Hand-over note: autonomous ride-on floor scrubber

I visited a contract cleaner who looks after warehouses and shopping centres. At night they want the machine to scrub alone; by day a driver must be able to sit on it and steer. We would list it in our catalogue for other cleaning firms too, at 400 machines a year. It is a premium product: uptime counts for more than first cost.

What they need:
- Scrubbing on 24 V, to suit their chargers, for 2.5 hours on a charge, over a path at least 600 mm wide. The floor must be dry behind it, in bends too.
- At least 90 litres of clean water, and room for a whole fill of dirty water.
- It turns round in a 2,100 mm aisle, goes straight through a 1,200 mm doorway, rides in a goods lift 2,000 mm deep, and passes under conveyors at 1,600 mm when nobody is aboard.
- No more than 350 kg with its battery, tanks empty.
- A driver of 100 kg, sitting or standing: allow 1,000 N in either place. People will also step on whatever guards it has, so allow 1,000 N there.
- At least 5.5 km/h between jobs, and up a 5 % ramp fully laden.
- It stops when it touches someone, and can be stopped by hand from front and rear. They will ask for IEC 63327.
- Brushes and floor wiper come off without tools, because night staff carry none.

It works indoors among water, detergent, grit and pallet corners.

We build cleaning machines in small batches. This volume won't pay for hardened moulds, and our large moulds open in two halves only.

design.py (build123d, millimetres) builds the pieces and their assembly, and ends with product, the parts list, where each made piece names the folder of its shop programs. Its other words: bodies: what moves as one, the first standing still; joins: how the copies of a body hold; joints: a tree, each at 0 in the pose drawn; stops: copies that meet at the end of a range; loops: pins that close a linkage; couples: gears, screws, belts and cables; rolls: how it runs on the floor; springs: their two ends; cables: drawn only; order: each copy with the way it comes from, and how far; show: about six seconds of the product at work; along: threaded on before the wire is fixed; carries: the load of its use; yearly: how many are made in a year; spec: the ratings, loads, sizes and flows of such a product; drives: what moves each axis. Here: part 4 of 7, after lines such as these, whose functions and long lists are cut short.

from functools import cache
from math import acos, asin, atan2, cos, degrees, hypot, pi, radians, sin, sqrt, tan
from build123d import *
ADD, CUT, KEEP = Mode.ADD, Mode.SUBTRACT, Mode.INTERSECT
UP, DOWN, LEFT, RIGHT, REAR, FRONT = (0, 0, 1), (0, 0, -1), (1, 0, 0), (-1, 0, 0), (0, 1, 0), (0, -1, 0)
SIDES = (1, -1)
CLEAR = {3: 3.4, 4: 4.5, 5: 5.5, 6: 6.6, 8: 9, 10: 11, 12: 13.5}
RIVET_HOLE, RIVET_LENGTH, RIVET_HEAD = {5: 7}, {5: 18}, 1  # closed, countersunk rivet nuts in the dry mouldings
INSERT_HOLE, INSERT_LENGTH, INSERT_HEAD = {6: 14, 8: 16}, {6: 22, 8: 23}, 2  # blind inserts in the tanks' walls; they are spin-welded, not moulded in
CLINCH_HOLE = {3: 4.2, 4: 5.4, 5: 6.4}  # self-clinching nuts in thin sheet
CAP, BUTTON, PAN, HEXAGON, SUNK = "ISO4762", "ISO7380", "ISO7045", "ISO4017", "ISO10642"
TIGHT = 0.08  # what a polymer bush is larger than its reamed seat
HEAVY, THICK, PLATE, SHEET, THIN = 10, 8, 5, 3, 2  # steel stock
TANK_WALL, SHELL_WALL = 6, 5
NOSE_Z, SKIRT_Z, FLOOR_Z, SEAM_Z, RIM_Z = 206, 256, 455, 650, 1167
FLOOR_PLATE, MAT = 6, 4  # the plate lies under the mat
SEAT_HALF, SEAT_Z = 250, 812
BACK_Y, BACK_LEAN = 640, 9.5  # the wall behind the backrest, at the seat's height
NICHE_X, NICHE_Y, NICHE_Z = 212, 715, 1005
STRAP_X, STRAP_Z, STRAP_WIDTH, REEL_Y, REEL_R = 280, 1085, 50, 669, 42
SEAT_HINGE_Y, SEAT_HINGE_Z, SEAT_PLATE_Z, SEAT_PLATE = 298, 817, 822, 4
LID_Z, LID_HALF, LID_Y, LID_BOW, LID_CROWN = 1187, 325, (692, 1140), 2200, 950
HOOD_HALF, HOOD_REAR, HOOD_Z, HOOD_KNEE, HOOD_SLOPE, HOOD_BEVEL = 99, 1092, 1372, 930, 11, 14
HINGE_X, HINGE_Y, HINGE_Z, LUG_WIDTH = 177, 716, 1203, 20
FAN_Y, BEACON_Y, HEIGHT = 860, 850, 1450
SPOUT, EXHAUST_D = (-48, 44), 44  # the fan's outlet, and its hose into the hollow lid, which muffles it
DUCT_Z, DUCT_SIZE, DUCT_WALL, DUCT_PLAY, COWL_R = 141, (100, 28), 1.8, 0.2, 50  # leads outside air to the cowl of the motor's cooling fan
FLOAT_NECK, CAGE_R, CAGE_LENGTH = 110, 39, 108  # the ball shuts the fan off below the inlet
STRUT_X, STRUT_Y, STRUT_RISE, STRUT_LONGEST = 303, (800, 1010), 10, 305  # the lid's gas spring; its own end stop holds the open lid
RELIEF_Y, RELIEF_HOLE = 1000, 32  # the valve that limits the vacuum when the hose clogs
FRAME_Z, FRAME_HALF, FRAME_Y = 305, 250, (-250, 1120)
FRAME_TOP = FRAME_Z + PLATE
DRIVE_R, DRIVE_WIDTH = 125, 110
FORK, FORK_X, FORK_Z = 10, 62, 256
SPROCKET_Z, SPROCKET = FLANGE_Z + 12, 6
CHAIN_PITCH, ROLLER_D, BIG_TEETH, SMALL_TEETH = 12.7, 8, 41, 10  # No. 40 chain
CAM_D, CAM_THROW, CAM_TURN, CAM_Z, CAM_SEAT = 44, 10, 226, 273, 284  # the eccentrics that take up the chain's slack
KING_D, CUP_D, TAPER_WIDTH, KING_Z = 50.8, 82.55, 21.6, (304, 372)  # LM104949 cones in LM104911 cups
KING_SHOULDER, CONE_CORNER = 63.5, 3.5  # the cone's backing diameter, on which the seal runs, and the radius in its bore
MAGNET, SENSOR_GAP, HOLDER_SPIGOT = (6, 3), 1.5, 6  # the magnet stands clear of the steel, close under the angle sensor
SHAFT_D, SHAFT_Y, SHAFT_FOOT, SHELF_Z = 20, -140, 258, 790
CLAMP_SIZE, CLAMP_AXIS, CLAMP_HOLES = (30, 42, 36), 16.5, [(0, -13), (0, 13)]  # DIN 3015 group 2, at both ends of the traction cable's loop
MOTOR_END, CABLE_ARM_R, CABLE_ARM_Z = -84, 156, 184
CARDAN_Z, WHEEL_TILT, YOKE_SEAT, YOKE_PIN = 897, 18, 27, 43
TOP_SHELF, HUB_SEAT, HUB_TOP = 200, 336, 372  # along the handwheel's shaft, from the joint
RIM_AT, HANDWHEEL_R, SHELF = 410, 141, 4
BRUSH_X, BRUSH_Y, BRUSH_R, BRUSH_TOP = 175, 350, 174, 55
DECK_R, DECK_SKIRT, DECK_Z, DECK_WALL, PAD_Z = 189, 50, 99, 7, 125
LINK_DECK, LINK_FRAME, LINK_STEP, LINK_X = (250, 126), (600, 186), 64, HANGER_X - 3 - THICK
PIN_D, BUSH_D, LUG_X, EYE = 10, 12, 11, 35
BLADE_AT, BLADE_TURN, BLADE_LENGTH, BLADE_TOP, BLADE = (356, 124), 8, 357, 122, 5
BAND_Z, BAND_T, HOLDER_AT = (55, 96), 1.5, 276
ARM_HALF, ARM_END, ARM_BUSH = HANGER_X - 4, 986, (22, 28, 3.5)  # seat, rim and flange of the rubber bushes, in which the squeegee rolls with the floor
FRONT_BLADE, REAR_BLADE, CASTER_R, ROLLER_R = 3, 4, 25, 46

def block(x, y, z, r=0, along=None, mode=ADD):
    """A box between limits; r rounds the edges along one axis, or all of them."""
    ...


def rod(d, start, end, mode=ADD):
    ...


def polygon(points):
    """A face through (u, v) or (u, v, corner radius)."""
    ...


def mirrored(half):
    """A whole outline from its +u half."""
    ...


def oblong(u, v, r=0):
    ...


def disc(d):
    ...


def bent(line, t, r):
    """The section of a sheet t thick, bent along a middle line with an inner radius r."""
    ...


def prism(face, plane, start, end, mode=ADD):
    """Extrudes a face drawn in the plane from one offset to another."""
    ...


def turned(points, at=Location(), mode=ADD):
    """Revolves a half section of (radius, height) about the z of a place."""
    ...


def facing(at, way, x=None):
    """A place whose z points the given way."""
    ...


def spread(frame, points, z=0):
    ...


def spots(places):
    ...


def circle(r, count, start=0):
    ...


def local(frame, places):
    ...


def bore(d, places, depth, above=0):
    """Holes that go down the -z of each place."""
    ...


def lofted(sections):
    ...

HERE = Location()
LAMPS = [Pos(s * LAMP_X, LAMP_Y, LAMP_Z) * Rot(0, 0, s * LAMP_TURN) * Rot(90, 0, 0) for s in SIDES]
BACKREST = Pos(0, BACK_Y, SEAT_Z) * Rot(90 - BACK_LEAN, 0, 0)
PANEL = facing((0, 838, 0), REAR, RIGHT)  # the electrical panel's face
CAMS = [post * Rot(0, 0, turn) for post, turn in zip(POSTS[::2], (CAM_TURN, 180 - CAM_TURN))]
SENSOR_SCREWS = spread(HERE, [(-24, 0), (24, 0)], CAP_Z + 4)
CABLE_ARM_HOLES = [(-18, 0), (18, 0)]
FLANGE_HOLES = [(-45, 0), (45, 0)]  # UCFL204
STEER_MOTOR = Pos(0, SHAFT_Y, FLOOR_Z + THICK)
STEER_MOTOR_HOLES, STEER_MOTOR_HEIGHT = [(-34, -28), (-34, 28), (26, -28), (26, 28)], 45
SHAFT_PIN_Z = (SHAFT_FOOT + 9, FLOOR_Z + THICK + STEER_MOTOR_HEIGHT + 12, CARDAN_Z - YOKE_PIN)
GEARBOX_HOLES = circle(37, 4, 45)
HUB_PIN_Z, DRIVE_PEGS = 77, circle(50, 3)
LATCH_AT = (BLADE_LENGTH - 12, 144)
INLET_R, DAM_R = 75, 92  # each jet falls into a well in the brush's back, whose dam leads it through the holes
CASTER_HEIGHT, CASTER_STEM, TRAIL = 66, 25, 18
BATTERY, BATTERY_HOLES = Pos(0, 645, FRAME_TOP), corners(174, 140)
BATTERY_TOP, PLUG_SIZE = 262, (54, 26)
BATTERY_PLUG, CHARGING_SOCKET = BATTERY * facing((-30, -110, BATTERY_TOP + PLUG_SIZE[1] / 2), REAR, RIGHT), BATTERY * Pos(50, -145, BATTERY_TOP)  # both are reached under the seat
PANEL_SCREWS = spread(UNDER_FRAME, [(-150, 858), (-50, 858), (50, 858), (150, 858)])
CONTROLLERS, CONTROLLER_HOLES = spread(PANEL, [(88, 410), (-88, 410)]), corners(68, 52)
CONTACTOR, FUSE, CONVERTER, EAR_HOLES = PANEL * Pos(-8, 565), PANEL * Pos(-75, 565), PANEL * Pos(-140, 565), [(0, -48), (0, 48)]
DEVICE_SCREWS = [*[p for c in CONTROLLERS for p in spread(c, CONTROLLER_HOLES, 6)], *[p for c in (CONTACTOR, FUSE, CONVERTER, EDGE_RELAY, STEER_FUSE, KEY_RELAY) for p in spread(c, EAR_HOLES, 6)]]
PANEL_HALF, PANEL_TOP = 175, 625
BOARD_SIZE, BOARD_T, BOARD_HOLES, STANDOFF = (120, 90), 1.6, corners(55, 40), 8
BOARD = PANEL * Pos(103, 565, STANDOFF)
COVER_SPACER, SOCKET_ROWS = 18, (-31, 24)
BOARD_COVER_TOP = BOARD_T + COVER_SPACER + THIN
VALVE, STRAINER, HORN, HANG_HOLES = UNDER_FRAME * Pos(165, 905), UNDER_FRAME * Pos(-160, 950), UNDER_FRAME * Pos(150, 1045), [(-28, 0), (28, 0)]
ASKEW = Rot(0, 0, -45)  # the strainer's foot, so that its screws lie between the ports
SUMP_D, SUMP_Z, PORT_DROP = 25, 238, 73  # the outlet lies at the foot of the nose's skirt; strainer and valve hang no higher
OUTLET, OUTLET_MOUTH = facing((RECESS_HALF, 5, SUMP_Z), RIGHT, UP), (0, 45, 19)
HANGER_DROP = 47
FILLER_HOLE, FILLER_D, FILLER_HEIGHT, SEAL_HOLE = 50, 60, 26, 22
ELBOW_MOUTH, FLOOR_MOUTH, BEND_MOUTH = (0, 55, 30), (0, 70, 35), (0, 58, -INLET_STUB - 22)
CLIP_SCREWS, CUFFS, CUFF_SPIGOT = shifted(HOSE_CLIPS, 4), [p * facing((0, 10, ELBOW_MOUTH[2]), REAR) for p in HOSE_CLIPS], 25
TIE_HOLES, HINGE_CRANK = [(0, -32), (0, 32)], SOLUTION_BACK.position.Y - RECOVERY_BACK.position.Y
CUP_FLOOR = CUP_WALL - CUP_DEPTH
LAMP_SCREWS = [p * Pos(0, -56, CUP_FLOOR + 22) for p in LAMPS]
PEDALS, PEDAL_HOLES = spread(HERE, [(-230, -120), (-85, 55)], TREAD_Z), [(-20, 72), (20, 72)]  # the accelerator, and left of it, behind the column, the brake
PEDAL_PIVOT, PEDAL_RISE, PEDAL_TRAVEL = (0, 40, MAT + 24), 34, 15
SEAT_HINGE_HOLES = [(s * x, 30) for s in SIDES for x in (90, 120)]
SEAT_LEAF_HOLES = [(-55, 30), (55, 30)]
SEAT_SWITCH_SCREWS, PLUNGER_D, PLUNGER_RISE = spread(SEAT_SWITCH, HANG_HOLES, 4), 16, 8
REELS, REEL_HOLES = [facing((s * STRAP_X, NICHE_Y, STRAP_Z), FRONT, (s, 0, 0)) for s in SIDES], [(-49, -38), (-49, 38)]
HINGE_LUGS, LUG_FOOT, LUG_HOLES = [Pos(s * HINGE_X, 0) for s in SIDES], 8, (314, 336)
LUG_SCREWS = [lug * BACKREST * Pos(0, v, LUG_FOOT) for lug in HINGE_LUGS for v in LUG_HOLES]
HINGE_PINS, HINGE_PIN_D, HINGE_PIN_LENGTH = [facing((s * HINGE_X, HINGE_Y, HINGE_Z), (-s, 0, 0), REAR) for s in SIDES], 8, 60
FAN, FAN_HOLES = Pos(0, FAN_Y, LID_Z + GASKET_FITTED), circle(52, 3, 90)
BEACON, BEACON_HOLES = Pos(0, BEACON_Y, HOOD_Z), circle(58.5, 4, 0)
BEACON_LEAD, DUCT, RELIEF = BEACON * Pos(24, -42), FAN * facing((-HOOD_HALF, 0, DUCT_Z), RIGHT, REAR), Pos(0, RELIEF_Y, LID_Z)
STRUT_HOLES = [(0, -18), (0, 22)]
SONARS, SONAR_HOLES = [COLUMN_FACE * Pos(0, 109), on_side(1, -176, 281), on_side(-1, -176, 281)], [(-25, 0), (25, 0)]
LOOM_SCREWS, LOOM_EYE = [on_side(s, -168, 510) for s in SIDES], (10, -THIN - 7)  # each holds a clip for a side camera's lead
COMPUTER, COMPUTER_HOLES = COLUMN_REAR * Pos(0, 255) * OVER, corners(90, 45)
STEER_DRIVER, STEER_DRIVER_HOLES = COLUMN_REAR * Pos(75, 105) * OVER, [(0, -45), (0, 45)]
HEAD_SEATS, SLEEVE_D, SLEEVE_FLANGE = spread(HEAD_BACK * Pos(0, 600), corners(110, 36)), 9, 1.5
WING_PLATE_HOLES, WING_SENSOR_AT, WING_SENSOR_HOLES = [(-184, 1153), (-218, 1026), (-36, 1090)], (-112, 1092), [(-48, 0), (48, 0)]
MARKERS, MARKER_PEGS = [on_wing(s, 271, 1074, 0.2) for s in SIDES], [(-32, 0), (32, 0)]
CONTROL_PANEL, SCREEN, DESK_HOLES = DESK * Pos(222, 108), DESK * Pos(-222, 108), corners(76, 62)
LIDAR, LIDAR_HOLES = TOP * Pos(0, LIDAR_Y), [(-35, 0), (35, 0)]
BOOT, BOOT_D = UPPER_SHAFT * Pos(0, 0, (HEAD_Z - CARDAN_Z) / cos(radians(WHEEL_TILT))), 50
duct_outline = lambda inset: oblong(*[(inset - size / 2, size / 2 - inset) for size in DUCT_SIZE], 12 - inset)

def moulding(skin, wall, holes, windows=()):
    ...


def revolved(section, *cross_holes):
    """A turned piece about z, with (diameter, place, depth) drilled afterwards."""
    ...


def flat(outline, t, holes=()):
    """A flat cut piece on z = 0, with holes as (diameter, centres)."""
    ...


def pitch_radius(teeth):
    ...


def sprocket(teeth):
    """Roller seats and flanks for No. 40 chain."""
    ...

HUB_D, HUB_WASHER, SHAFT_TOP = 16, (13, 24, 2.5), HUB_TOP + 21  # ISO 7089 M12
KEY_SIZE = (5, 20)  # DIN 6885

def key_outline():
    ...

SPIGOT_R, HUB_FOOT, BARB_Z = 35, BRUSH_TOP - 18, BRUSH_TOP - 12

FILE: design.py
def make_hinge_lug():
    on_wall = lambda v, out: tuple((BACKREST * Pos(0, v, out)).position)[1:]
    low, rim = LUG_HOLES[0] - 12, (RIM_Z - SEAT_Z) / cos(radians(BACK_LEAN))
    profile = [on_wall(low, 0), (*on_wall(rim, 0), 6.5), (HINGE_Y + 18, RIM_Z), (HINGE_Y + 12, RIM_Z + 12, 8), (HINGE_Y + 12, HINGE_Z + 12, 11), (HINGE_Y - 12, HINGE_Z + 12, 11), (HINGE_Y - 12, RIM_Z + 10, 8), on_wall(rim, LUG_FOOT), on_wall(low, LUG_FOOT)]
    with BuildPart() as lug:
        prism(polygon(profile), Plane.YZ, -LUG_WIDTH / 2, LUG_WIDTH / 2)
        bore(HINGE_PIN_D + 0.3, [facing((LUG_WIDTH, HINGE_Y, HINGE_Z), LEFT)], 2 * LUG_WIDTH)
        bore(CLEAR[6], local(HINGE_LUGS[0], LUG_SCREWS[:2]), LUG_FOOT)
    return lug.part


CLIP_AT = LUG_WIDTH / 2 + 1
HINGE_PIN_HALF = [(4, CLIP_AT), (3, CLIP_AT), (3, CLIP_AT + 0.8), (4, CLIP_AT + 0.8), (4, HINGE_PIN_LENGTH / 2 - 1), (3, HINGE_PIN_LENGTH / 2), (0, HINGE_PIN_LENGTH / 2)]  # DIN 6799 grooves


def make_hinge_pin():
    return revolved([*[(r, -z) for r, z in reversed(HINGE_PIN_HALF)], *HINGE_PIN_HALF])


# ======================================================================== Electrics
def make_electrical_panel():
    y = PANEL.position.Y - PLATE / 2
    with BuildPart() as panel:
        prism(bent([(y + 36, FRAME_TOP + PLATE / 2), (y, FRAME_TOP + PLATE / 2), (y, PANEL_TOP)], PLATE, PLATE), Plane.YZ, -PANEL_HALF, PANEL_HALF)
        bore(5, PANEL_SCREWS + DEVICE_SCREWS, 12)
        bore(3, spread(BOARD, BOARD_HOLES), STANDOFF + 5)
    return panel.part


def board_cover_skin(w=0):
    """In the board's frame; it runs on behind its rim."""
    half = lambda size, z: size / 2 + 3.5 - w + (BOARD_COVER_TOP - z) * tan(radians(3))
    skin = lofted([Pos(0, 0, z) * oblong(*[(-half(size, z), half(size, z)) for size in BOARD_SIZE], 7 - w) for z in (-STANDOFF - 10, BOARD_COVER_TOP - w)])
    return skin.fillet(4 - w, skin.faces().sort_by(Axis.Z)[-1].edges())


BOARD_COVER_HOLES = [(CLEAR[3], spread(HERE, BOARD_HOLES, BOARD_COVER_TOP), 4)]
BOARD_COVER_WINDOWS = [(Pos(0, v, BOARD_COVER_TOP), oblong(u, (-6, 6), 5), 3, 2) for v, u in zip(SOCKET_ROWS, ((-48, 47), (-56, 55)))]


def make_board_cover():
    """Keeps splash off the varnished board; the leads leave through its two slots."""
    with BuildPart() as cover:
        add(moulding(board_cover_skin, THIN, BOARD_COVER_HOLES, BOARD_COVER_WINDOWS))
        split(bisect_by=Plane.XY.offset(0.5 - STANDOFF))
    return cover.part


def make_interface_board():
    return flat(oblong(*[(-size / 2, size / 2) for size in BOARD_SIZE], 3), BOARD_T, [(3.2, BOARD_HOLES)])


# ======================================================================== Standard parts
def hexagon(across):
    return polygon(circle(across / sqrt(3), 6))


def shank(d, length):
    return [(0, -length), (d / 2 - 0.6, -length), (d / 2, 0.6 - length), (d / 2, 0)]


@cache
def screw(kind, d, length):
    wide, high = {CAP: (d * 1.5 + 1, d), BUTTON: ({4: 7.6, 5: 9.5, 6: 10.5, 8: 14}.get(d), 0.55 * d), PAN: (5.6, 2.4), SUNK: (2.24 * d, 0.62 * d), HEXAGON: {6: (10, 4), 8: (13, 5.3), 10: (16, 6.4), 12: (18, 7.5)}.get(d)}[kind]
    with BuildPart() as part:
        if kind == HEXAGON:
            turned([*shank(d, length), (0, 0)])
            prism(hexagon(wide), Plane.XY, 0, high)
        elif kind == SUNK:
            turned([*shank(d, length)[:-1], (d / 2, -high), (wide / 2, 0), (0, 0)])
            prism(hexagon(d * 0.66), Plane.XY, -high * 0.7, 0, CUT)
        else:
            crown = [(wide / 2, high * 0.9), (wide * 0.45, high)] if kind == CAP else [(wide / 2, high * 0.2), (wide * 0.42, high * 0.6), (wide * 0.24, high)]
            turned([*shank(d, length), (wide / 2, 0), *crown, (0, high)])
            prism(hexagon(d * (0.78 if kind == CAP else 0.6)), Plane.XY, high * 0.45, high, CUT)
    return part.part


@cache
def lock_nut(d):
    across, body, high = {6: (10, 5.2, 7), 8: (13, 6.8, 9.2), 10: (16, 8.4, 11.4), 12: (18, 10.8, 14.4)}[d]
    with BuildPart() as nut:
        prism(hexagon(across), Plane.XY, 0, body)
        turned([(0, body), (across * 0.47, body), (across * 0.4, high), (0, high)])
        bore(d, [Pos(0, 0, high)], high)
    return nut.part


def ring(inside, outside, low, high):
    return revolved([(inside / 2, low), (outside / 2, low), (outside / 2, high), (inside / 2, high)])


def spring_pin(d, length):
    """ISO 8752, as its hole squeezes it."""
    with BuildPart() as pin:
        turned([(0.3 * d, 0), (d / 2 - 0.5, 0), (d / 2, 1.2), (d / 2, length - 1.2), (d / 2 - 0.5, length), (0.3 * d, length)])
        block((0, d), (-0.2, 0.2), (0, length), mode=CUT)
    return pin.part


def circlip(groove, outside, t, gap):
    with BuildPart() as clip:
        add(ring(groove, outside, 0, t))
        block((0, outside), (-gap / 2, gap / 2), (0, t), mode=CUT)
    return clip.part


def rivet_nut(d, wall=SHELL_WALL):
    """As set: its head lies flush, and its shank has folded behind the wall."""
    r, end = RIVET_HOLE[d] / 2, -RIVET_LENGTH[d]
    return revolved([(0, end), (r, end), (r, -wall - 2), (r + 1.5, -wall - 1.4), (r + 1.5, -wall), (r, -wall), (r, -RIVET_HEAD), (r + RIVET_HEAD, 0),
                     (d / 2 + 0.4, 0), (d / 2 + 0.4, -wall - 2), (d / 2, -wall - 2), (d / 2, end + 1), (0, end + 1)])


def tank_insert(d):
    """A polyethylene plug round a blind stainless nut; welded in, it lies flush."""
    r, end = INSERT_HOLE[d] / 2, -INSERT_LENGTH[d]
    return revolved([(0, end), (r, end), (r, -INSERT_HEAD), (r + INSERT_HEAD, 0), (d / 2, 0), (d / 2, end + 3), (0, end + 3)])


def clinch_nut(d):
    wide, high = {3: (6.3, 1.5), 4: (7.9, 2), 5: (8.7, 2)}[d]
    return revolved([(d / 2, -0.9), (CLINCH_HOLE[d] / 2, -0.9), (CLINCH_HOLE[d] / 2, 0), (wide / 2, 0), (wide / 2, high), (d / 2, high)])


def flanged_sleeve(inside, length, rim, d=SLEEVE_D):
    top = length + SLEEVE_FLANGE
    return revolved([(inside / 2, 0), (d / 2, 0), (d / 2, length), (rim / 2, length), (rim / 2, top), (inside / 2, top)])


def eye_bolt(r, wire, height):
    with BuildPart() as eye:
        turned([*shank(6, 16), (7, 0), (7, 3), (0, 3)])
        add(Solid.make_torus(r, wire / 2, Plane((0, 0, height), z_dir=LEFT)))
    return eye.part


def bush(inside, outside, length, flange, rim):
    return revolved([(inside / 2, -length), (outside / 2 - 0.3, -length), ((outside + TIGHT) / 2, 0.5 - length), ((outside + TIGHT) / 2, 0), (rim / 2, 0), (rim / 2, flange), (inside / 2, flange)])


def make_arm_bush():
    seat, rim, flange = ARM_BUSH
    r, end = PIN_D / 2 + 0.03, LINK_X - ARM_HALF
    return revolved([(r, end), (seat / 2 + 0.7, end), (seat / 2 + 0.7, -PLATE), (seat / 2, -PLATE), (seat / 2, 0), (rim / 2, 0), (rim / 2, flange), (r, flange)])


def grommet(hole, t, inside):
    return revolved([(inside / 2, -t - 2), (hole / 2, -t - 2), (hole / 2 + 0.6, -t - 1), (hole / 2 + 0.6, -t), (hole / 2, -t), (hole / 2, 0), (hole / 2 + 3, 0), (hole / 2 + 3, 2), (inside / 2, 2)])


def make_magnet():
    return revolved([(0, 0), (MAGNET[0] / 2, 0), (MAGNET[0] / 2, MAGNET[1]), (0, MAGNET[1])])


def make_stud(length):
    return revolved([(0, 0), (3, 0), (3, length - 0.6), (2.4, length), (0, length)])


def make_key():
    with BuildPart() as key:
        prism(key_outline(), Plane(Rot(-90, 0, 0)), 0, KEY_SIZE[0])
    return key.part


def standoff(length):
    with BuildPart() as post:
        prism(hexagon(5.5), Plane.XY, -length, 0)
        rod(3, (0, 0, -length), (0, 0, -length - 5))
        bore(3, [HERE], 6)
    return post.part


# ======================================================================== Bought units
def make_pivot_cone():
    return revolved([(KING_D / 2, 0, CONE_CORNER), (33.5, 0), (36.7, 5), (33.2, TAPER_WIDTH), (KING_D / 2, TAPER_WIDTH)])


def make_pivot_cup():
    return revolved([(37, 5), (CUP_D / 2, 5), (CUP_D / 2, TAPER_WIDTH), (33.5, TAPER_WIDTH)])


def make_pivot_nut():
    with BuildPart() as nut:
        turned([(25, 0), (30.5, 0), (35, 2.5), (35, 10), (31, 10), (29, 14), (25, 14)])
        with PolarLocations(35, 4):
            Box(5, 6, 30, mode=CUT)
    return nut.part


def eared(d, high, holes, screw_d, t=4):
    """A round body on a plate with two ears."""
    reach = max(hypot(*h) for h in holes) + 6
    add(flat(oblong((-reach, reach), (-7, 7), 7), t, [(CLEAR[screw_d], holes)]))
    turned([(0, 0), (d / 2, 0), (d / 2, high, 3), (0, high)])


def make_angle_sensor():
    with BuildPart() as sensor:
        eared(34, 15, spots(SENSOR_SCREWS), 4)
    return sensor.part


def make_wheel_drive():
    with BuildPart() as drive:
        turned([(0, MOTOR_END), (50, MOTOR_END, 6), (56, -62), (65, -58), (65, 50), (80, 50), (80, FORK_X), (56, FORK_X), (56, 140, 3), (0, 140)])
        bore(8, spread(HERE, circle(70, 6), FORK_X), 12)
        bore(6, spread(HERE, CABLE_ARM_HOLES, MOTOR_END + 12), 12)
    return drive.part


def make_cable_clamp():
    long, wide, high = CLAMP_SIZE
    with BuildPart() as clamp:
        block((-long / 2, long / 2), (-wide / 2, wide / 2), (0, high), 3, Axis.Z)
        rod(13, (-long, 0, CLAMP_AXIS), (long, 0, CLAMP_AXIS), CUT)
        bore(CLEAR[6], spread(HERE, CLAMP_HOLES, high), high)
    return clamp.part


def make_drive_wheel():
    half = DRIVE_WIDTH / 2
    return revolved([(65.3, -48), (96, -48), (100, -half), (DRIVE_R, -half, 12), (DRIVE_R, half, 12), (100, half), (96, 48), (65.3, 48)])


def make_drive_brake():
    with BuildPart() as brake:
        turned([(0, 140), (54, 140), (54, 148), (50, 148), (50, 152), (53, 152), (53, 162, 3), (0, 162)])
        rod(8, (0, 40, 157), (0, 55, 157))  # release lever
    return brake.part


def make_drive_encoder():
    return revolved([(0, 162), (32, 162), (32, 176, 4), (0, 176)])


def make_shaft_sprocket():
    with BuildPart() as wheel:
        prism(sprocket(SMALL_TEETH), Plane.XY, SPROCKET_Z, SPROCKET_Z + SPROCKET)
        turned([(0, SHAFT_FOOT), (16, SHAFT_FOOT), (16, SPROCKET_Z - 5), (13.5, SPROCKET_Z - 5), (13.5, SPROCKET_Z), (0, SPROCKET_Z)])
        bore(SHAFT_D, [Pos(0, 0, FRAME_Z)], 60)
        bore(6, [facing((0, -20, SHAFT_PIN_Z[0]), FRONT)], 40)
    return wheel.part

def make_chain():
    """Side plates all round, with the rollers that lie beside the two eccentrics."""
    left, right = (Vector(*spots([cam * Pos(CAM_THROW, 0)])[0]) for cam in CAMS)
    wheels = [(Vector(), pitch_radius(BIG_TEETH)), (right, -CAM_D / 2 - 6.05), (Vector(0, SHAFT_Y), pitch_radius(SMALL_TEETH)), (left, -CAM_D / 2 - 6.05)]  # anticlockwise; a minus bends the chain inward
    outs = [(b - a).normalized().rotate(Axis.Z, -90 - degrees(asin((rb - ra) / (b - a).length))) for (a, ra), (b, rb) in zip(wheels, [*wheels[1:], wheels[0]])]
    apexes = [Vector(REAR), (outs[0] + outs[1]).normalized(), Vector(FRONT), (outs[2] + outs[3]).normalized()]
    def loop(grow):
        wraps = [Edge.make_three_point_arc(*[centre + out * (r + grow) for out in (outs[k - 1], apexes[k], outs[k])]) for k, (centre, r) in enumerate(wheels)]
        return Face(Wire([*wraps, *[Edge.make_line(wraps[k - 1] @ 1, wraps[k] @ 0) for k in range(4)]]))
    plates = loop(6).cut(loop(-6))
    with BuildPart() as chain:
        for low in (SPROCKET_Z - 3.1, SPROCKET_Z + SPROCKET + 0.1):
            prism(plates, Plane.XY, low, low + 3)
        for (centre, r), out in zip(wheels[1::2], apexes[1::2]):
            for k in (-1, 0, 1):
                at = centre + out * r + out.rotate(Axis.Z, 90) * CHAIN_PITCH * k + out * abs(k) * 1.5
                rod(ROLLER_D, at + Vector(0, 0, SPROCKET_Z - 1), at + Vector(0, 0, SPROCKET_Z + SPROCKET + 1))
    return chain.part


def make_flange_bearing():
    with BuildPart() as housing:
        add(flat(polygon([(-74, 0, 11.5), (0, -33.5, 30), (74, 0, 11.5), (0, 33.5, 30)]), 11, [(12, FLANGE_HOLES)]))
        turned([(0, 0), (29, 0), (28, 25, 3), (0, 25)])
        turned([(0, 0), (14.7, 0), (14.7, 7.8), (17.2, 7.8), (17.2, 20.2), (14.7, 20.2), (14.7, 25), (0, 25)], mode=CUT)
    return housing.part


def make_flange_bearing_ring():
    return revolved([(SHAFT_D / 2, 2), (14.5, 2), (14.5, 8), (17, 8), (17, 20), (14.5, 20), (14.5, 33), (SHAFT_D / 2, 33)])


def make_steering_motor():
    with BuildPart() as motor:
        block((-44, 104), (-37, 37), (0, STEER_MOTOR_HEIGHT), 12, Axis.Z)
        turned([(0, STEER_MOTOR_HEIGHT), (32, STEER_MOTOR_HEIGHT), (32, 150, 3), (24, 150), (24, 172, 4), (0, 172)], Pos(68, 0))
        bore(32.4, [Pos(0, 0, STEER_MOTOR_HEIGHT)], STEER_MOTOR_HEIGHT)
        bore(CLEAR[6], spread(HERE, STEER_MOTOR_HOLES, STEER_MOTOR_HEIGHT), STEER_MOTOR_HEIGHT)
    return motor.part


def make_steering_motor_sleeve():
    pin = SHAFT_PIN_Z[1] - STEER_MOTOR.position.Z
    return revolved([(10, 2), (16, 2), (16, pin + 10), (10, pin + 10)], (6, facing((0, -20, pin), FRONT), 40))


def make_joint_yoke():
    with BuildPart() as yoke:
        rod(34, (0, 0, 22), (0, 0, 58))
        for s in SIDES:
            prism(polygon([(-9, -9, 9), (9, -9, 9), (9, 30), (-9, 30)]), Plane.YZ, s * 13, s * 19)
        rod(10.1, (-20, 0, 0), (20, 0, 0), CUT)
        bore(SHAFT_D, [Pos(0, 0, 58)], 58 - YOKE_SEAT)
        rod(6, (0, -20, YOKE_PIN), (0, 20, YOKE_PIN), CUT)
    return yoke.part


def make_joint_cross():
    with BuildPart() as cross:
        block((-8, 8), (-8, 8), (-7, 7))
        for way in (Vector(LEFT), Vector(REAR)):
            rod(10, way * -19, way * 19)
            rod(13, way * -12.9, way * 12.9)
    return cross.part


def make_handwheel():
    foot, top = HUB_SEAT - 4, HUB_TOP + 20
    with BuildPart() as wheel:
        add(Solid.make_torus(HANDWHEEL_R, 15, Plane.XY.offset(RIM_AT)))
        turned([(0, foot), (27, foot), (31, top, 8), (0, top)])
        for angle in (90, 210, 330):
            add(lofted([Plane.YZ.offset(r) * Pos(0, z) * oblong((-wide, wide), (-high, high), 6) for r, z, wide, high in ((14, foot + 22, 19, 15), (HANDWHEEL_R, RIM_AT - 1, 14, 8))]).rotate(Axis.Z, angle))
        turned([(0, 5), (11, 5), (10, 27), (25, 33, 4), (24, 44, 8), (0, 49)], Rot(0, 0, 250) * Pos(HANDWHEEL_R, 0, RIM_AT))  # spinner knob
        turned([(0, foot), (10.2, foot), (10.2, HUB_SEAT), (HUB_D / 2, HUB_SEAT), (HUB_D / 2, HUB_TOP), (16, HUB_TOP), (16, top), (0, top)], mode=CUT)
        block((-KEY_SIZE[0] / 2, KEY_SIZE[0] / 2), (0, 10.2), (foot, HUB_TOP), mode=CUT)
    return wheel.part


def make_shaft_boot():
    return revolved([(BOOT_D / 2 - 4, -14), (BOOT_D / 2 + 0.6, -14), (BOOT_D / 2 + 0.6, 9), (14, 19), (9.3, 19), (9.3, 16), (13, 16), (BOOT_D / 2 - 4, 8)])


def make_seat_foot():
    return revolved([(0, SEAT_Z - SEAT_PLATE_Z), (8.4, SEAT_Z - SEAT_PLATE_Z), (10, 0), (0, 0)])


def make_actuator():
    """Its upper eye is at the origin."""
    with BuildPart() as case:
        prism(polygon([(-12, -38), (12, -38), (12, 12, 12), (-12, 12, 12)]), Plane.YZ, 0.5 - LUG_X, LUG_X - 0.5)
        block((-22, 62), (-21, 21), (-80, -37), 14, Axis.Z)
        rod(38, (42, 0, -80), (42, 0, -157))
        rod(34, (0, 0, -80), (0, 0, -216))
        rod(20.2, (0, 0, -72), (0, 0, -216), CUT)
        rod(PIN_D + 0.1, (-20, 0, 0), (20, 0, 0), CUT)
    return case.part


def make_actuator_rod():
    with BuildPart() as ram:
        rod(20, (0, 0, -12), (0, 0, 165))
        rod(PIN_D + 0.1, (-20, 0, 0), (20, 0, 0), CUT)
    return ram.part


def make_brush_motor():
    with BuildPart() as motor:
        block((-48, 48), (-52, 56), (PAD_Z, PAD_Z + 86), 10, Axis.Z)
        for z in range(PAD_Z + 22, PAD_Z + 70, 12):
            block((-51, 51), (-44, 48), (z, z + 4))
        turned([(0, 56), (44, 56), (44, 68), (51, 68), (51, 212), (46, 212), (46, 236, 6), (0, 236)], facing((0, 0, PAD_Z + 42), REAR))
        bore(25.2, [Pos(0, 0, PAD_Z + 60)], 60)
        bore(8, spread(HERE, GEARBOX_HOLES, PAD_Z + 18), 18)
    return motor.part


def make_brush_shaft():
    return revolved([(0, BRUSH_TOP), (11.5, BRUSH_TOP), (12.5, BRUSH_TOP + 1), (12.5, PAD_Z + 59.8), (0, PAD_Z + 59.8)], (8, facing((0, -20, HUB_PIN_Z), FRONT), 40))


def make_brush():
    """Six fingers snap into the hub's groove; their barbs slope both ways, so a hand pulls the brush off."""
    back = BRUSH_TOP - 20
    with BuildPart() as brush:
        turned([(42, back), (BRUSH_R - 6, back), (BRUSH_R - 6, BRUSH_TOP - 5), (BRUSH_R - 12, BRUSH_TOP - 5), (BRUSH_R - 14, BRUSH_TOP - 10),
                (DAM_R + 4, BRUSH_TOP - 10), (DAM_R - 3, BRUSH_TOP + 10), (DAM_R - 6, BRUSH_TOP + 10), (DAM_R, BRUSH_TOP - 10), (66, BRUSH_TOP - 10), (62, BRUSH_TOP), (SPIGOT_R + 0.2, BRUSH_TOP),
                (SPIGOT_R + 0.2, BARB_Z + 3.5), (SPIGOT_R - 0.5, BARB_Z + 1.2), (SPIGOT_R - 0.5, BARB_Z + 0.6), (SPIGOT_R + 0.2, BARB_Z - 0.1), (SPIGOT_R + 0.2, BARB_Z - 2), (SPIGOT_R + 1.2, BARB_Z - 2), (SPIGOT_R + 1.2, BRUSH_TOP - 2), (42, BRUSH_TOP - 2)])
        with PolarLocations(0, 36):
            add(lofted([Pos(0, 0, z) * polygon([(DAM_R, -wide * 0.55), (r, -wide), (r, wide), (DAM_R, wide * 0.55)]) for z, r, wide in ((0, BRUSH_R - 0.6, 13.5), (back, BRUSH_R - 9, 11))]))
        with Locations((0, 0, BARB_Z + 3)), PolarLocations(SPIGOT_R, 6):
            Box(4, 4, 12, mode=CUT)
        bore(8.4, spread(HERE, DRIVE_PEGS, BRUSH_TOP), 14)
        bore(11, spread(HERE, circle(DAM_R - 6, 12, 15), BRUSH_TOP - 10), 10)  # the water, thrown against the dam, falls through here inside the bristles
    return brush.part


def make_strap_latch():
    """Bears on the strap's rear end."""
    out, low = BLADE + BAND_T, sum(BAND_Z) / 2 - LATCH_AT[1]
    with BuildPart() as latch:
        prism(oblong((-8, 8), (low - 6, 9), 7), Plane.XY, out, out + THIN)
        block((-8, 8), (-9, 9), (0, out), 7, Axis.Z)
        block((-5, 5), (low - 2, low + 22), (out, out + 9), 3)
        bore(CLEAR[6], [Pos(0, 0, out + THIN)], out + THIN)
    return latch.part


def make_caster():
    axle = CASTER_R - CASTER_HEIGHT
    with BuildPart() as fork:
        turned([(0, -14), (19, -14), (19, -6), (12, -5), (12, 0), (4, 0), (4, CASTER_STEM), (0, CASTER_STEM)])
        for s in SIDES:
            prism(polygon([(-12, -8), (14, -8), (TRAIL + 9, axle - 8, 7), (TRAIL - 7, axle - 8, 7)]), Plane.YZ, s * 10, s * 12.5)
        rod(8, (-12, TRAIL, axle), (12, TRAIL, axle))
    return fork.part


def make_caster_wheel():
    return revolved([(4.1, -9.7), (CASTER_R, -9.7, 5), (CASTER_R, 9.7, 5), (4.1, 9.7)])


def make_wing_knob():
    with BuildPart() as knob:
        turned([(0, -18), (4, -18), (4, 0), (12, 0), (11, 14, 3), (0, 14)])
        prism(polygon(mirrored([(10, 3), (26, 8, 4), (26, 26, 5), (17, 26, 4), (9, 13)])), Plane.XZ, -4, 4)
    return knob.part


def barb(spigot, depth, hose, length, inside):
    return revolved([(inside / 2, -depth), (spigot / 2, -depth), (spigot / 2, 0), (max(hose, spigot) / 2 + 3, 0), (max(hose, spigot) / 2 + 3, 5), (hose / 2, 5), (hose / 2, length), (inside / 2, length)])


def tank_elbow(mouth, stub=TANK_WALL, d=38):
    """Welds into the wall; its mouth points along y."""
    r = d / 2
    with BuildPart() as elbow:
        turned([(0, -stub), (r, -stub), (r, 0), (r + 8, 0), (r + 8, 3), (r + 1, 3), (r + 1, mouth[2] + r + 1, 8), (0, mouth[2] + r + 1)])
        rod(d, (0, 0, mouth[2]), mouth)
        rod(d - 8, (0, 0, -stub), (0, 0, mouth[2] + r - 4), CUT)
        rod(d - 8, (0, 0, mouth[2]), mouth, CUT)
    return elbow.part


def make_rubber_bend():
    _, foot, centre = BEND_MOUTH
    with BuildPart() as bend:
        turned([(0, -TANK_WALL - 2), (23, -TANK_WALL - 2), (23, centre - 24, 12), (0, centre - 24)])
        rod(44, (0, 0, centre), (0, foot, centre))
        rod(37.4, (0, 0, 0), (0, 0, centre - 18), CUT)
        rod(36, (0, 0, centre), (0, foot, centre), CUT)
    return bend.part


def make_filler_neck():
    r, hole = FILLER_D / 2, FILLER_HOLE / 2
    return revolved([(hole - 3, -TANK_WALL), (hole, -TANK_WALL), (hole, 0), (r + 3, 0), (r + 3, 3), (r, 3), (r, FILLER_HEIGHT), (r - 3, FILLER_HEIGHT), (hole - 3, 3)])


def make_filler_cap():
    """The hole in its middle lets air into the tank."""
    r = FILLER_D / 2
    return revolved([(r - 0.4, -8), (r + 2, -8), (r + 2, 5, 2), (1, 5), (1, 0), (r - 0.4, 0)])


def hose_clip(d):
    """For the cuff of a hose with this bore."""
    r, out = d / 2 + 3, ELBOW_MOUTH[2]
    with BuildPart() as clip:
        add(flat(oblong((-10, 10), (-9, 34), 4), 4, [(CLEAR[6], [(0, 0)])]))
        block((-6, 6), (20, 34), (0, out - r - 1))
        add(ring(2 * r, 2 * r + 6, 20, 34).moved(facing((0, 0, out), REAR)))
        prism(polygon(mirrored([(r - 3, out), (r - 3, out + r / 2 + 1), (r + 6, out + 30)])), Plane.XZ, -40, 0, CUT)
    return clip.part


def drain_cuff(d):
    """With its stopper in; the collar hangs on the clip."""
    r = d / 2 + 3
    return revolved([(r - 6, -CUFF_SPIGOT), (r - 3, -CUFF_SPIGOT), (r - 3, 0), (r, 0), (r, 24), (r + 2, 24), (r + 2, 30), (r, 30), (r, 80), (r + 2, 80), (r + 2, 93, 3), (0, 93), (0, 70), (r - 6, 70)])


def make_hose_hanger():
    out = OUTLET_MOUTH[2]
    with BuildPart() as hanger:
        add(flat(oblong((-8, 8), (-HANGER_DROP - 4, 9), 3), THIN, [(CLEAR[6], [(0, 0)])]))
        add(ring(SUMP_D + 5, 2 * out - 1, -7.5, 7.5).moved(facing((0, -HANGER_DROP, out), LEFT)))
    return hanger.part


def make_tank_hinge():
    with BuildPart() as hinge:
        for v, crank in zip((-1, 1), (0, HINGE_CRANK)):
            add(flat(oblong((-18, 18), sorted((v * 2, v * 50)), 2), SHEET, [(CLEAR[8], [TIE_HOLES[v > 0]])]).moved(Pos(0, 0, -crank)))
        rod(12, (-18, 0, 6), (18, 0, 6))
    return hinge.part


def make_level_switch():
    return revolved([(0, -30), (7.5, -30), (7.5, -14), (8, -12), (8, 2), (12, 2), (12, 8), (0, 8)])


def hanger_plate(turn=HERE):
    add(flat(oblong((-36, 36), (-12, 12), 6), 4, [(CLEAR[5], HANG_HOLES)]).moved(turn))


def make_valve():
    with BuildPart() as valve:
        hanger_plate()
        block((-17, 17), (-19, 19), (4, 52), 4, Axis.Z)
        rod(30, (0, 0, 52), (0, 0, PORT_DROP + 11))
        rod(14, (0, -34, PORT_DROP), (0, 30, PORT_DROP))
        rod(14, (-26, -28, PORT_DROP), (26, -28, PORT_DROP))
    return valve.part


def make_strainer():
    """The sump hose runs straight through to the drain hose; the branch, behind the screen and a cock, feeds the valve."""
    with BuildPart() as strainer:
        hanger_plate(ASKEW)
        turned([(0, 4), (19, 4), (19, PORT_DROP - 19), (22, PORT_DROP - 19), (22, PORT_DROP + 19), (19, PORT_DROP + 19), (18, PORT_DROP + 62, 6), (0, PORT_DROP + 62)])
        rod(SUMP_D, (0, -45, PORT_DROP), (0, 45, PORT_DROP))
        rod(14, (0, 0, PORT_DROP), (48, 0, PORT_DROP))
        rod(10, (30, 0, PORT_DROP), (30, 0, PORT_DROP + 20))  # the cock's stem and lever
        block((25, 35), (-5, 36), (PORT_DROP + 17, PORT_DROP + 21), 1.5)
    return strainer.part


def make_horn():
    with BuildPart() as horn:
        eared(42, 30, HANG_HOLES, 5)
    return horn.part


def make_seat_switch():
    with BuildPart() as switch:
        eared(36, 18, HANG_HOLES, 4)
        rod(PLUNGER_D, (0, 0, 0), (0, 0, -SEAT_PLATE - PLUNGER_RISE))
    return switch.part


def make_battery():
    (wide, high), socket, charging = PLUG_SIZE, Plane(local(BATTERY, [BATTERY_PLUG])[0]), Plane(local(BATTERY, [CHARGING_SOCKET])[0])
    with BuildPart() as pack:
        add(flat(oblong((-186, 186), (-160, 160), 10), 8, [(CLEAR[8], BATTERY_HOLES)]))
        block((-160, 160), (-175, 175), (0, BATTERY_TOP), 12, Axis.Z)
        for s in SIDES:
            block((s * 120, s * 160), (-60, 60), (225, 245), 6, Axis.X, CUT)
        prism(oblong((-wide / 2, wide / 2), (-high / 2 - 3, high / 2), 2), socket, -55, 0)
        prism(plug_outline(4), socket, -20, 0, CUT)
        prism(oblong((-25, 25), (-18, 18), 4), charging, -12, 20)
        prism(oblong((-21, 21), (-14, 14)), charging, 6, 20, CUT)
    return pack.part


def plug_outline(inset):
    return oblong(*[(inset - size / 2, size / 2 - inset) for size in PLUG_SIZE], 2)


def make_battery_plug():
    top = PLUG_SIZE[1] / 2
    with BuildPart() as plug:
        prism(plug_outline(3.97), Plane.XY, -19, 0)
        prism(plug_outline(0.5), Plane.XY, 0, 58)
        prism(oblong((-22, 22), (0, top + 30), 8), Plane.XY, 20, 30)  # handle
        prism(oblong((-15, 15), (top, top + 23), 4), Plane.XY, 20, 30, CUT)
    return plug.part


def finned(size, high, floor, step=14):
    block((-size[0] / 2, size[0] / 2), (-size[1] / 2, size[1] / 2), (0, high), 5, Axis.Z)
    for k in range(-int(size[0] / 2 / step) + 1, int(size[0] / 2 / step)):
        block((k * step - 3, k * step + 3), (-size[1], size[1]), (floor, high), mode=CUT)


def make_controller():
    with BuildPart() as unit:
        add(flat(oblong((-76, 76), (-60, 60), 8), 6, [(CLEAR[5], CONTROLLER_HOLES)]))
        block((-60, 60), (-58, 58), (6, 36), 6, Axis.Z)
        for k in range(4):
            rod(12, (k * 28 - 42, 40, 36), (k * 28 - 42, 40, 44))
        block((-30, 30), (-46, -26), (36, 46))
    return unit.part


def panel_device(wide, long, high, terminals=(-22, 22)):
    with BuildPart() as unit:
        add(flat(oblong((-12, 12), (-56, 56), 6), 6, [(CLEAR[5], EAR_HOLES)]))
        block((-wide / 2, wide / 2), (-long / 2, long / 2), (0, high), 5, Axis.Z)
        for v in terminals:
            rod(10, (0, v, high), (0, v, high + 8))
    return unit.part


def make_edge_trim():
    y, half = PANEL.position.Y, PANEL_HALF - 5
    with BuildPart() as trim:
        block((-half, half), (y - PLATE - 2, y + 2), (PANEL_TOP - 3.5, PANEL_TOP + 2.5), 1.5, Axis.X)
        block((-half, half), (y - PLATE + 0.2, y - 0.2), (PANEL_TOP - 4, PANEL_TOP), mode=CUT)
    return trim.part


def make_computer():
    with BuildPart() as unit:
        finned((200, 110), 52, 40)
        bore(5, spread(HERE, COMPUTER_HOLES, 10), 10)
    return unit.part


def make_steering_driver():
    with BuildPart() as unit:
        finned((70, 108), 30, 22)
        bore(5, spread(HERE, STEER_DRIVER_HOLES, 10), 10)
    return unit.part


def make_fan():
    """A bypass motor: its own fan draws cooling air through the cowl and blows it out of the slots under it."""
    side, spigot = Plane(local(FAN, [DUCT])[0]), 2 * DUCT_PLAY + DUCT_WALL
    with BuildPart() as fan:
        turned([(22, 0), (73, 0, 6), (73, 68, 8), (46, 72), (46, DUCT_Z - 15), (COWL_R, DUCT_Z - 15), (COWL_R, DUCT_Z + 15, 2), (0, DUCT_Z + 15), (0, 20), (22, 20)])
        rod(40, (SPOUT[0], 0, SPOUT[1]), (SPOUT[0], 95, SPOUT[1]))
        rod(34, (SPOUT[0], 60, SPOUT[1]), (SPOUT[0], 95, SPOUT[1]), CUT)
        prism(duct_outline(spigot), side, -HOOD_HALF, COWL_R + 18 - HOOD_HALF)
        prism(duct_outline(spigot + 1.5), side, -HOOD_HALF, 0, CUT)
        rod(70, (0, 0, 76), (0, 0, DUCT_Z), CUT)
        with Locations((0, 0, 86)), PolarLocations(40, 8):
            Box(20, 20, 16, mode=CUT)
        bore(5, spread(HERE, FAN_HOLES, 12), 12)
    return fan.part


def make_relief_valve():
    """Its sprung disc lets air from the hood into the tank."""
    r = RELIEF_HOLE / 2
    return revolved([(r - 3.5, -SHEET - 14), (r - 0.5, -SHEET - 14), (r + 0.6, -SHEET - 1), (r + 0.6, -SHEET), (r, -SHEET), (r, 0), (r + 5, 0), (r + 5, 8, 2), (r - 3.5, 8), (r - 3.5, 2), (0, 2), (0, 0), (r - 3.5, 0)])


def make_float_cage():
    floor = -FLOAT_NECK - CAGE_LENGTH
    with BuildPart() as cage:
        turned([(25, 0), (61, 0), (61, -4), (CAGE_R, -4), (CAGE_R, floor), (0, floor), (0, floor + 3), (CAGE_R - 3, floor + 3), (CAGE_R - 3, -FLOAT_NECK), (25, -FLOAT_NECK)])
        with Locations((0, 0, floor + CAGE_LENGTH / 2)), PolarLocations(CAGE_R - 1, 10):
            Box(12, 12, CAGE_LENGTH - 24, mode=CUT)
        add(Solid.make_sphere(32).moved(Pos(0, 0, floor + 34)))
        bore(CLEAR[5], spread(HERE, FAN_HOLES), 4)
    return cage.part


def make_demister():
    """An open-cell sock over the cage; it catches spray, foam and fluff."""
    floor = -FLOAT_NECK - CAGE_LENGTH
    return revolved([(0, floor), (CAGE_R - 0.5, floor), (CAGE_R - 0.5, 20 - FLOAT_NECK), (CAGE_R + 10, 20 - FLOAT_NECK), (CAGE_R + 10, floor - 8, 6), (0, floor - 8)])


STRUT_TUBE, STAY_TUBE = (15, 30, 165), (12, 15, 206)  # diameter, and where it begins and ends, from the eye
ROD_GUIDE, FORK_GAP, FORK_CHEEKS = 10, 2.7, (-5.7, 7.7)


def make_strut_bracket():
    """A fork for an eye of the gas spring or the seat's stay; its inner cheek is tapped."""
    with BuildPart() as bracket:
        add(flat(oblong((-8, 8), (STRUT_HOLES[0][1] - 7, STRUT_HOLES[1][1] + 7), 3), SHEET, [(CLEAR[6], STRUT_HOLES)]))
        for inside, outside in zip((-FORK_GAP, FORK_GAP), FORK_CHEEKS):
            prism(polygon([(-9, 0), (6, 0), (6, STRUT_RISE + 6, 5.5), (-6, STRUT_RISE + 6, 5.5)]), Plane.YZ, -inside, -outside)
        rod(6.1, (10, 0, STRUT_RISE), (0, 0, STRUT_RISE), CUT)
        rod(5, (0, 0, STRUT_RISE), (-10, 0, STRUT_RISE), CUT)
    return bracket.part


def make_strut_pin():
    head, tip = FORK_CHEEKS
    with BuildPart() as pin:
        turned([(0, head - 4.7), (5, head - 4.7), (5, head - 0.2), (3, head - 0.2), (3, FORK_GAP), (2.5, FORK_GAP), (2.5, tip), (0, tip)])
        prism(hexagon(3), Plane.XY, head - 5, head - 2, CUT)
    return pin.part


def strut_end(d, start, end):
    """An eye about z, and a round body along x."""
    add(flat(oblong((-6, start + 1), (-5.9, 5.9), 5.5), 5, [(6.1, [(0, 0)])]).moved(Pos(0, 0, -2.5)))
    rod(d, (start, 0, 0), (end, 0, 0))


def strut_tube(d, start, end):
    with BuildPart() as tube:
        strut_end(6, 14, start + 1)
        rod(d, (start, 0, 0), (end, 0, 0))
        rod(d - 3, (start + 2, 0, 0), (end - ROD_GUIDE, 0, 0), CUT)
        rod(6.1, (end - ROD_GUIDE, 0, 0), (end, 0, 0), CUT)
    return tube.part


def strut_rod(tube, longest):
    """At its longest, the piston meets the guide in the tube's mouth."""
    piston = longest - tube[2] + ROD_GUIDE
    with BuildPart() as ram:
        strut_end(6, 14, piston)
        rod(tube[0] - 3.1, (piston, 0, 0), (piston + 6, 0, 0))
    return ram.part


def make_lid_knob():
    return revolved([(0, -10), (3.2, -10), (4.5, -6), (3.95, -6), (3.95, 1), (9, 1), (9, 2), (5, 3), (5, 5), (9, 7), (9, 13, 4), (0, 14)])


def make_lid_seal():
    with BuildPart() as seal:
        with BuildSketch(Plane.XY.offset(RIM_Z)):
            add(oblong((-290, 290), (774, 1102), 84))
            add(oblong((-268, 268), (796, 1080), 62), mode=CUT)
        extrude(amount=LID_Z - SHEET - RIM_Z)
    return seal.part


def make_beacon():
    with BuildPart() as base:
        turned([(0, 0), (68, 0), (68, 4), (53, 4), (53, 13), (0, 13)])
        bore(CLEAR[5], spread(HERE, BEACON_HOLES, 4), 4)
    return base.part


def make_beacon_lens():
    top = HEIGHT - HOOD_Z - 11
    return revolved([(0, 13), (53, 13), (52, top, 8), (0, top)])


def make_beacon_cage():
    top = HEIGHT - HOOD_Z - 1.5
    with BuildPart() as cage:
        for angle in (45, 135):
            add(Solid.sweep(Plane((-63, 0, 4)) * disc(3), Wire(polygon([(-63, 4), (63, 4), (63, top, 16), (-63, top, 16)]).edges().sort_by(Axis.Y)[1:]).rotate(Axis.X, 90)).rotate(Axis.Z, angle))
        for z in (20, 58):
            add(ring(127, 134, z - 1.2, z + 1.2))
        add(flat(disc(134), 2, [(107, [(0, 0)]), (CLEAR[5], BEACON_HOLES)]).moved(Pos(0, 0, 4)))
    return cage.part


def panel_switch(cap):
    """For a 22 mm hole; cap: its half section above the panel."""
    return revolved([(0, -36), (11, -36), (11, 0), (14.5, 0), *cap])


def make_stop_button():
    return panel_switch([(14.5, 9), (9, 9), (9, 20), (20, 21), (20, 28, 4), (0, 31)])


def make_start_button():
    return panel_switch([(14.5, 14), (20, 15), (20, 21, 3), (0, 23)])


def make_key_switch():
    with BuildPart() as switch:
        add(panel_switch([(14.5, 8), (10, 12), (0, 12)]))
        prism(oblong((-11, 11), (11, 38), 7), Plane.XZ, -2.5, 2.5)
    return switch.part


def make_panel_switch():
    return panel_switch([(14.5, 8), (7, 10), (6, 27, 3), (0, 27)])


def make_switch_nut():
    return ring(22, 29, 0, 5)


def make_screen():
    with BuildPart() as screen:
        add(flat(oblong((-86, 86), (-72, 72), 10), 6, [(CLEAR[5], DESK_HOLES)]))
        rod(46, (0, 0, -16), (0, 0, 0))
        block((-66, 66), (-50, 50), (5, 6), mode=CUT)
    return screen.part


def make_sonar():
    with BuildPart() as sonar:
        add(flat(disc(62), 3, [(CLEAR[3], SONAR_HOLES)]))
        rod(35, (0, 0, -18), (0, 0, 0))
        for s in SIDES:
            turned([(0, 3), (9, 3), (9, 5), (7, 5), (7, 3.5), (0, 3.5)], Pos(s * 10, 0))
    return sonar.part


def make_wing_sensor():
    with BuildPart() as sensor:
        add(flat(oblong((-56, 56), (-11, 11), 8), 3, [(CLEAR[4], WING_SENSOR_HOLES)]))
        add(lofted([oblong((-38, 38), (-23, 23), 6), Pos(0, 0, 19) * oblong((-34, 34), (-17, 17), 5)]))
        turned([(0, 17), (7, 17), (9, 19), (0, 19)], mode=CUT)
    return sensor.part


def make_pod_camera():
    with BuildPart() as camera:
        block((-34, 34), (-40, 34), (0, 10), 12, Axis.Z)
        block((-19.8, 19.8), (-19.8, 19.8), (-14, 0), 6, Axis.Z)
        head = Plane(Pos(0, 2, 0) * Rot(14, 0, 0))
        prism(oblong((-28, 28), (-22, 27), 7), head, 6, 46)
        prism(oblong((-23, 23), (-17, 22), 4), head, 45, 46, CUT)
    return camera.part


def make_fisheye():
    return revolved([(0, -16), (6.9, -16), (6.9, 0), (11, 0), (10, 4), (7, 4), (5, 7, 4), (0, 8)])


def make_depth_camera():
    with BuildPart() as camera:
        block((-37.8, 37.8), (-8.8, 8.8), (-14, 2), 8, Axis.Z)
        block((-41, 41), (-10.5, 10.5), (0, 2), 10, Axis.Z)
        bore(10, spread(HERE, [(-22, 0), (22, 0)], 2), 1)
        bore(5, [Pos(0, 0, 2)], 1)
    return camera.part


def make_camera_bezel():
    with BuildPart() as bezel:
        with BuildSketch():
            SlotOverall(90, 28)
            add(oblong((-41, 41), (-10.5, 10.5), 10), mode=CUT)
        extrude(amount=3)
    return bezel.part


def make_lidar():
    with BuildPart() as lidar:
        eared(56, 36, LIDAR_HOLES, 4)
        add(ring(52, 60, 14, 26), mode=CUT)
    return lidar.part


def make_headlamp():
    with BuildPart() as lamp:
        turned([(0, -22), (28, -22), (45, -6), (46, 2), (0, 2)])
        rod(8, (0, -40, -17), (0, -50.5, -17))
        block((-4, 4), (-43, -30), (-21, -8))
    return lamp.part


def make_headlamp_lens():
    with BuildPart() as lens:
        turned([(0, 2), (46, 2), (46, 8, 2), (41, 8), (41, 6), (0, 6)])
        for place in spread(HERE, circle(22, 4, 60)):
            turned([(0, 3), (4, 3), (14, 6), (0, 6)], place, CUT)
    return lens.part


def make_headlamp_foot():
    with BuildPart() as foot:
        block((-14, 14), (-67, -48), (CUP_FLOOR, CUP_FLOOR + 22), 4, Axis.Z)
        bore(CLEAR[6], local(LAMPS[0], LAMP_SCREWS[:1]), 22)
        add(make_headlamp(), mode=CUT)
    return foot.part


def make_marker_lamp():
    with BuildPart() as lamp:
        block((-53, 53), (-15, 15), (0, 13), 14.9, Axis.Z)
        fillet(lamp.edges().group_by(Axis.Z)[-1], 7)
        for u, v in MARKER_PEGS:
            turned([(0, 0), (2.95, 0), (2.95, -SHELL_WALL), (3.5, -SHELL_WALL), (2.4, -SHELL_WALL - 5), (0, -SHELL_WALL - 5)], Pos(u, v))
    return lamp.part


def lamp_oval(y, share):
    return Plane.XZ.offset(-y) * Pos(0, 52) * Face(Wire.make_ellipse(50 * share, 31 * share))


def make_work_lamp():
    with BuildPart() as lamp:
        add(Solid.make_loft([lamp_oval(y, share).outer_wire() for y, share in ((-58, 1), (-36, 0.98), (-5, 0.76), (26, 0.3))]))
        add(lofted([lamp_oval(-58, 0.82), lamp_oval(-54, 0.82)]), mode=CUT)
        rod(6, (-30, 0, 33), (30, 0, 33))
    return lamp.part


def make_work_lamp_lens():
    with BuildPart() as lens:
        add(lofted([lamp_oval(-58.5, 0.8), lamp_oval(-54, 0.8)]))
        for s in SIDES:
            turned([(0, -1), (17, -1), (16, 0), (10, 3), (0, 4)], facing((s * 18, -58.5, 52), FRONT))
    return lens.part


def make_work_lamp_stirrup():
    with BuildPart() as stirrup:
        prism(bent([(-26, 40), (-26, 2.5), (26, 2.5), (26, 40)], 5, 2), Plane.XZ, -10, 10)
        add(make_work_lamp(), mode=CUT)
        bore(CLEAR[6], [Pos(0, 0, 5)], 5)
    return stirrup.part


def make_badge():
    with BuildPart() as badge:
        with BuildSketch():
            Ellipse(66, 29)
        extrude(amount=3)
        with BuildSketch(Plane.XY.offset(2)):
            Ellipse(60, 24)
        extrude(amount=1, mode=CUT)
    return badge.part


def make_loom_clip():
    u, depth = LOOM_EYE
    with BuildPart() as clip:
        block((-7, u + 6), (-6, 6), (depth - 6, -THIN), 3, Axis.Y)
        rod(6, (u, -6, depth), (u, 6, depth), CUT)
        bore(5, [HERE], 15)
    return clip.part


def make_plug():
    return revolved([(0, -6), (6.5, -6), (7.4, -THIN), (6.9, -THIN), (6.9, 0), (10, 0), (8, 2.5), (0, 3)])


def treadle_plane(pressed):
    return Pos(*PEDAL_PIVOT) * Rot(pressed - PEDAL_RISE, 0, 0)


def make_pedal_base():
    _, y, z = PEDAL_PIVOT
    with BuildPart() as base:
        for span, pressed in (((-34, -20), PEDAL_TRAVEL), ((y + 10, y + 18), 0)):  # the treadle's two stops
            with BuildPart(mode=Mode.PRIVATE) as stop:
                block((-12, 12), span, (MAT, 90))
                split(bisect_by=Plane(treadle_plane(pressed)).offset(4), keep=Keep.BOTTOM)
            add(stop.part)
        add(flat(oblong((-32, 32), (-56, 82), 8), 4, [(CLEAR[6], PEDAL_HOLES)]).moved(Pos(0, 0, MAT)))
        for s in SIDES:
            prism(polygon([(y - 16, MAT + 2), (y + 14, MAT + 2), (y + 7, z + 3.5, 3), (y - 7, z + 3.5, 3)]), Plane.YZ, s * 16.2, s * 22)
        rod(5, (-20, y, z), (20, y, z))
    return base.part


def make_treadle():
    with BuildPart() as treadle:
        block((-30, 30), (-150, -14), (4, 13), 10, Axis.Z)
        block((-16, 16), (-20, 18), (4, 13))
        rod(12, (-16, 0, 0), (16, 0, 0))
        rod(5.1, (-17, 0, 0), (17, 0, 0), CUT)
        for y in range(-138, -24, 14):
            block((-24, 24), (y, y + 5), (11, 13), mode=CUT)
    return treadle.part


def hinge_leaf(half, z, knuckles, holes):
    add(flat(oblong((-half, half), (6, 42)), THIN, holes).moved(Pos(0, 0, z)))
    for x0, x1 in knuckles:
        rod(9.8, (x0, 0, 0), (x1, 0, 0))
        block((x0, x1), (0, 7), (z, z + THIN))


def make_seat_hinge():
    with BuildPart() as leaf:
        hinge_leaf(132, SEAT_Z - SEAT_HINGE_Z, [(-132, -72.2), (72.2, 132)], [(CLEAR[6], SEAT_HINGE_HOLES)])
        rod(5, (-80, 0, 0), (80, 0, 0))
    return leaf.part


def make_seat_leaf():
    with BuildPart() as leaf:
        hinge_leaf(72, SEAT_PLATE_Z - THIN - SEAT_HINGE_Z, [(-72, 72)], [(CLINCH_HOLE[5], SEAT_LEAF_HOLES)])
        rod(5.1, (-80, 0, 0), (80, 0, 0), CUT)
    return leaf.part


REEL_AT = NICHE_Y - REEL_Y


def make_strap_reel():
    with BuildPart() as reel:
        add(flat(oblong((-58, 18), (-62, 62), 6), 4, [(CLEAR[6], REEL_HOLES)]))
        turned([(0, -65), (REEL_R, -65, 5), (REEL_R, 65, 5), (0, 65)], facing((0, 0, REEL_AT), REAR))
        block((-18, 18), (-60, 60), (2, 12))
        block((-0.6, 0.6), (-STRAP_WIDTH / 2, STRAP_WIDTH / 2), (REEL_AT + REEL_R - 8, 100), mode=CUT)
    return reel.part
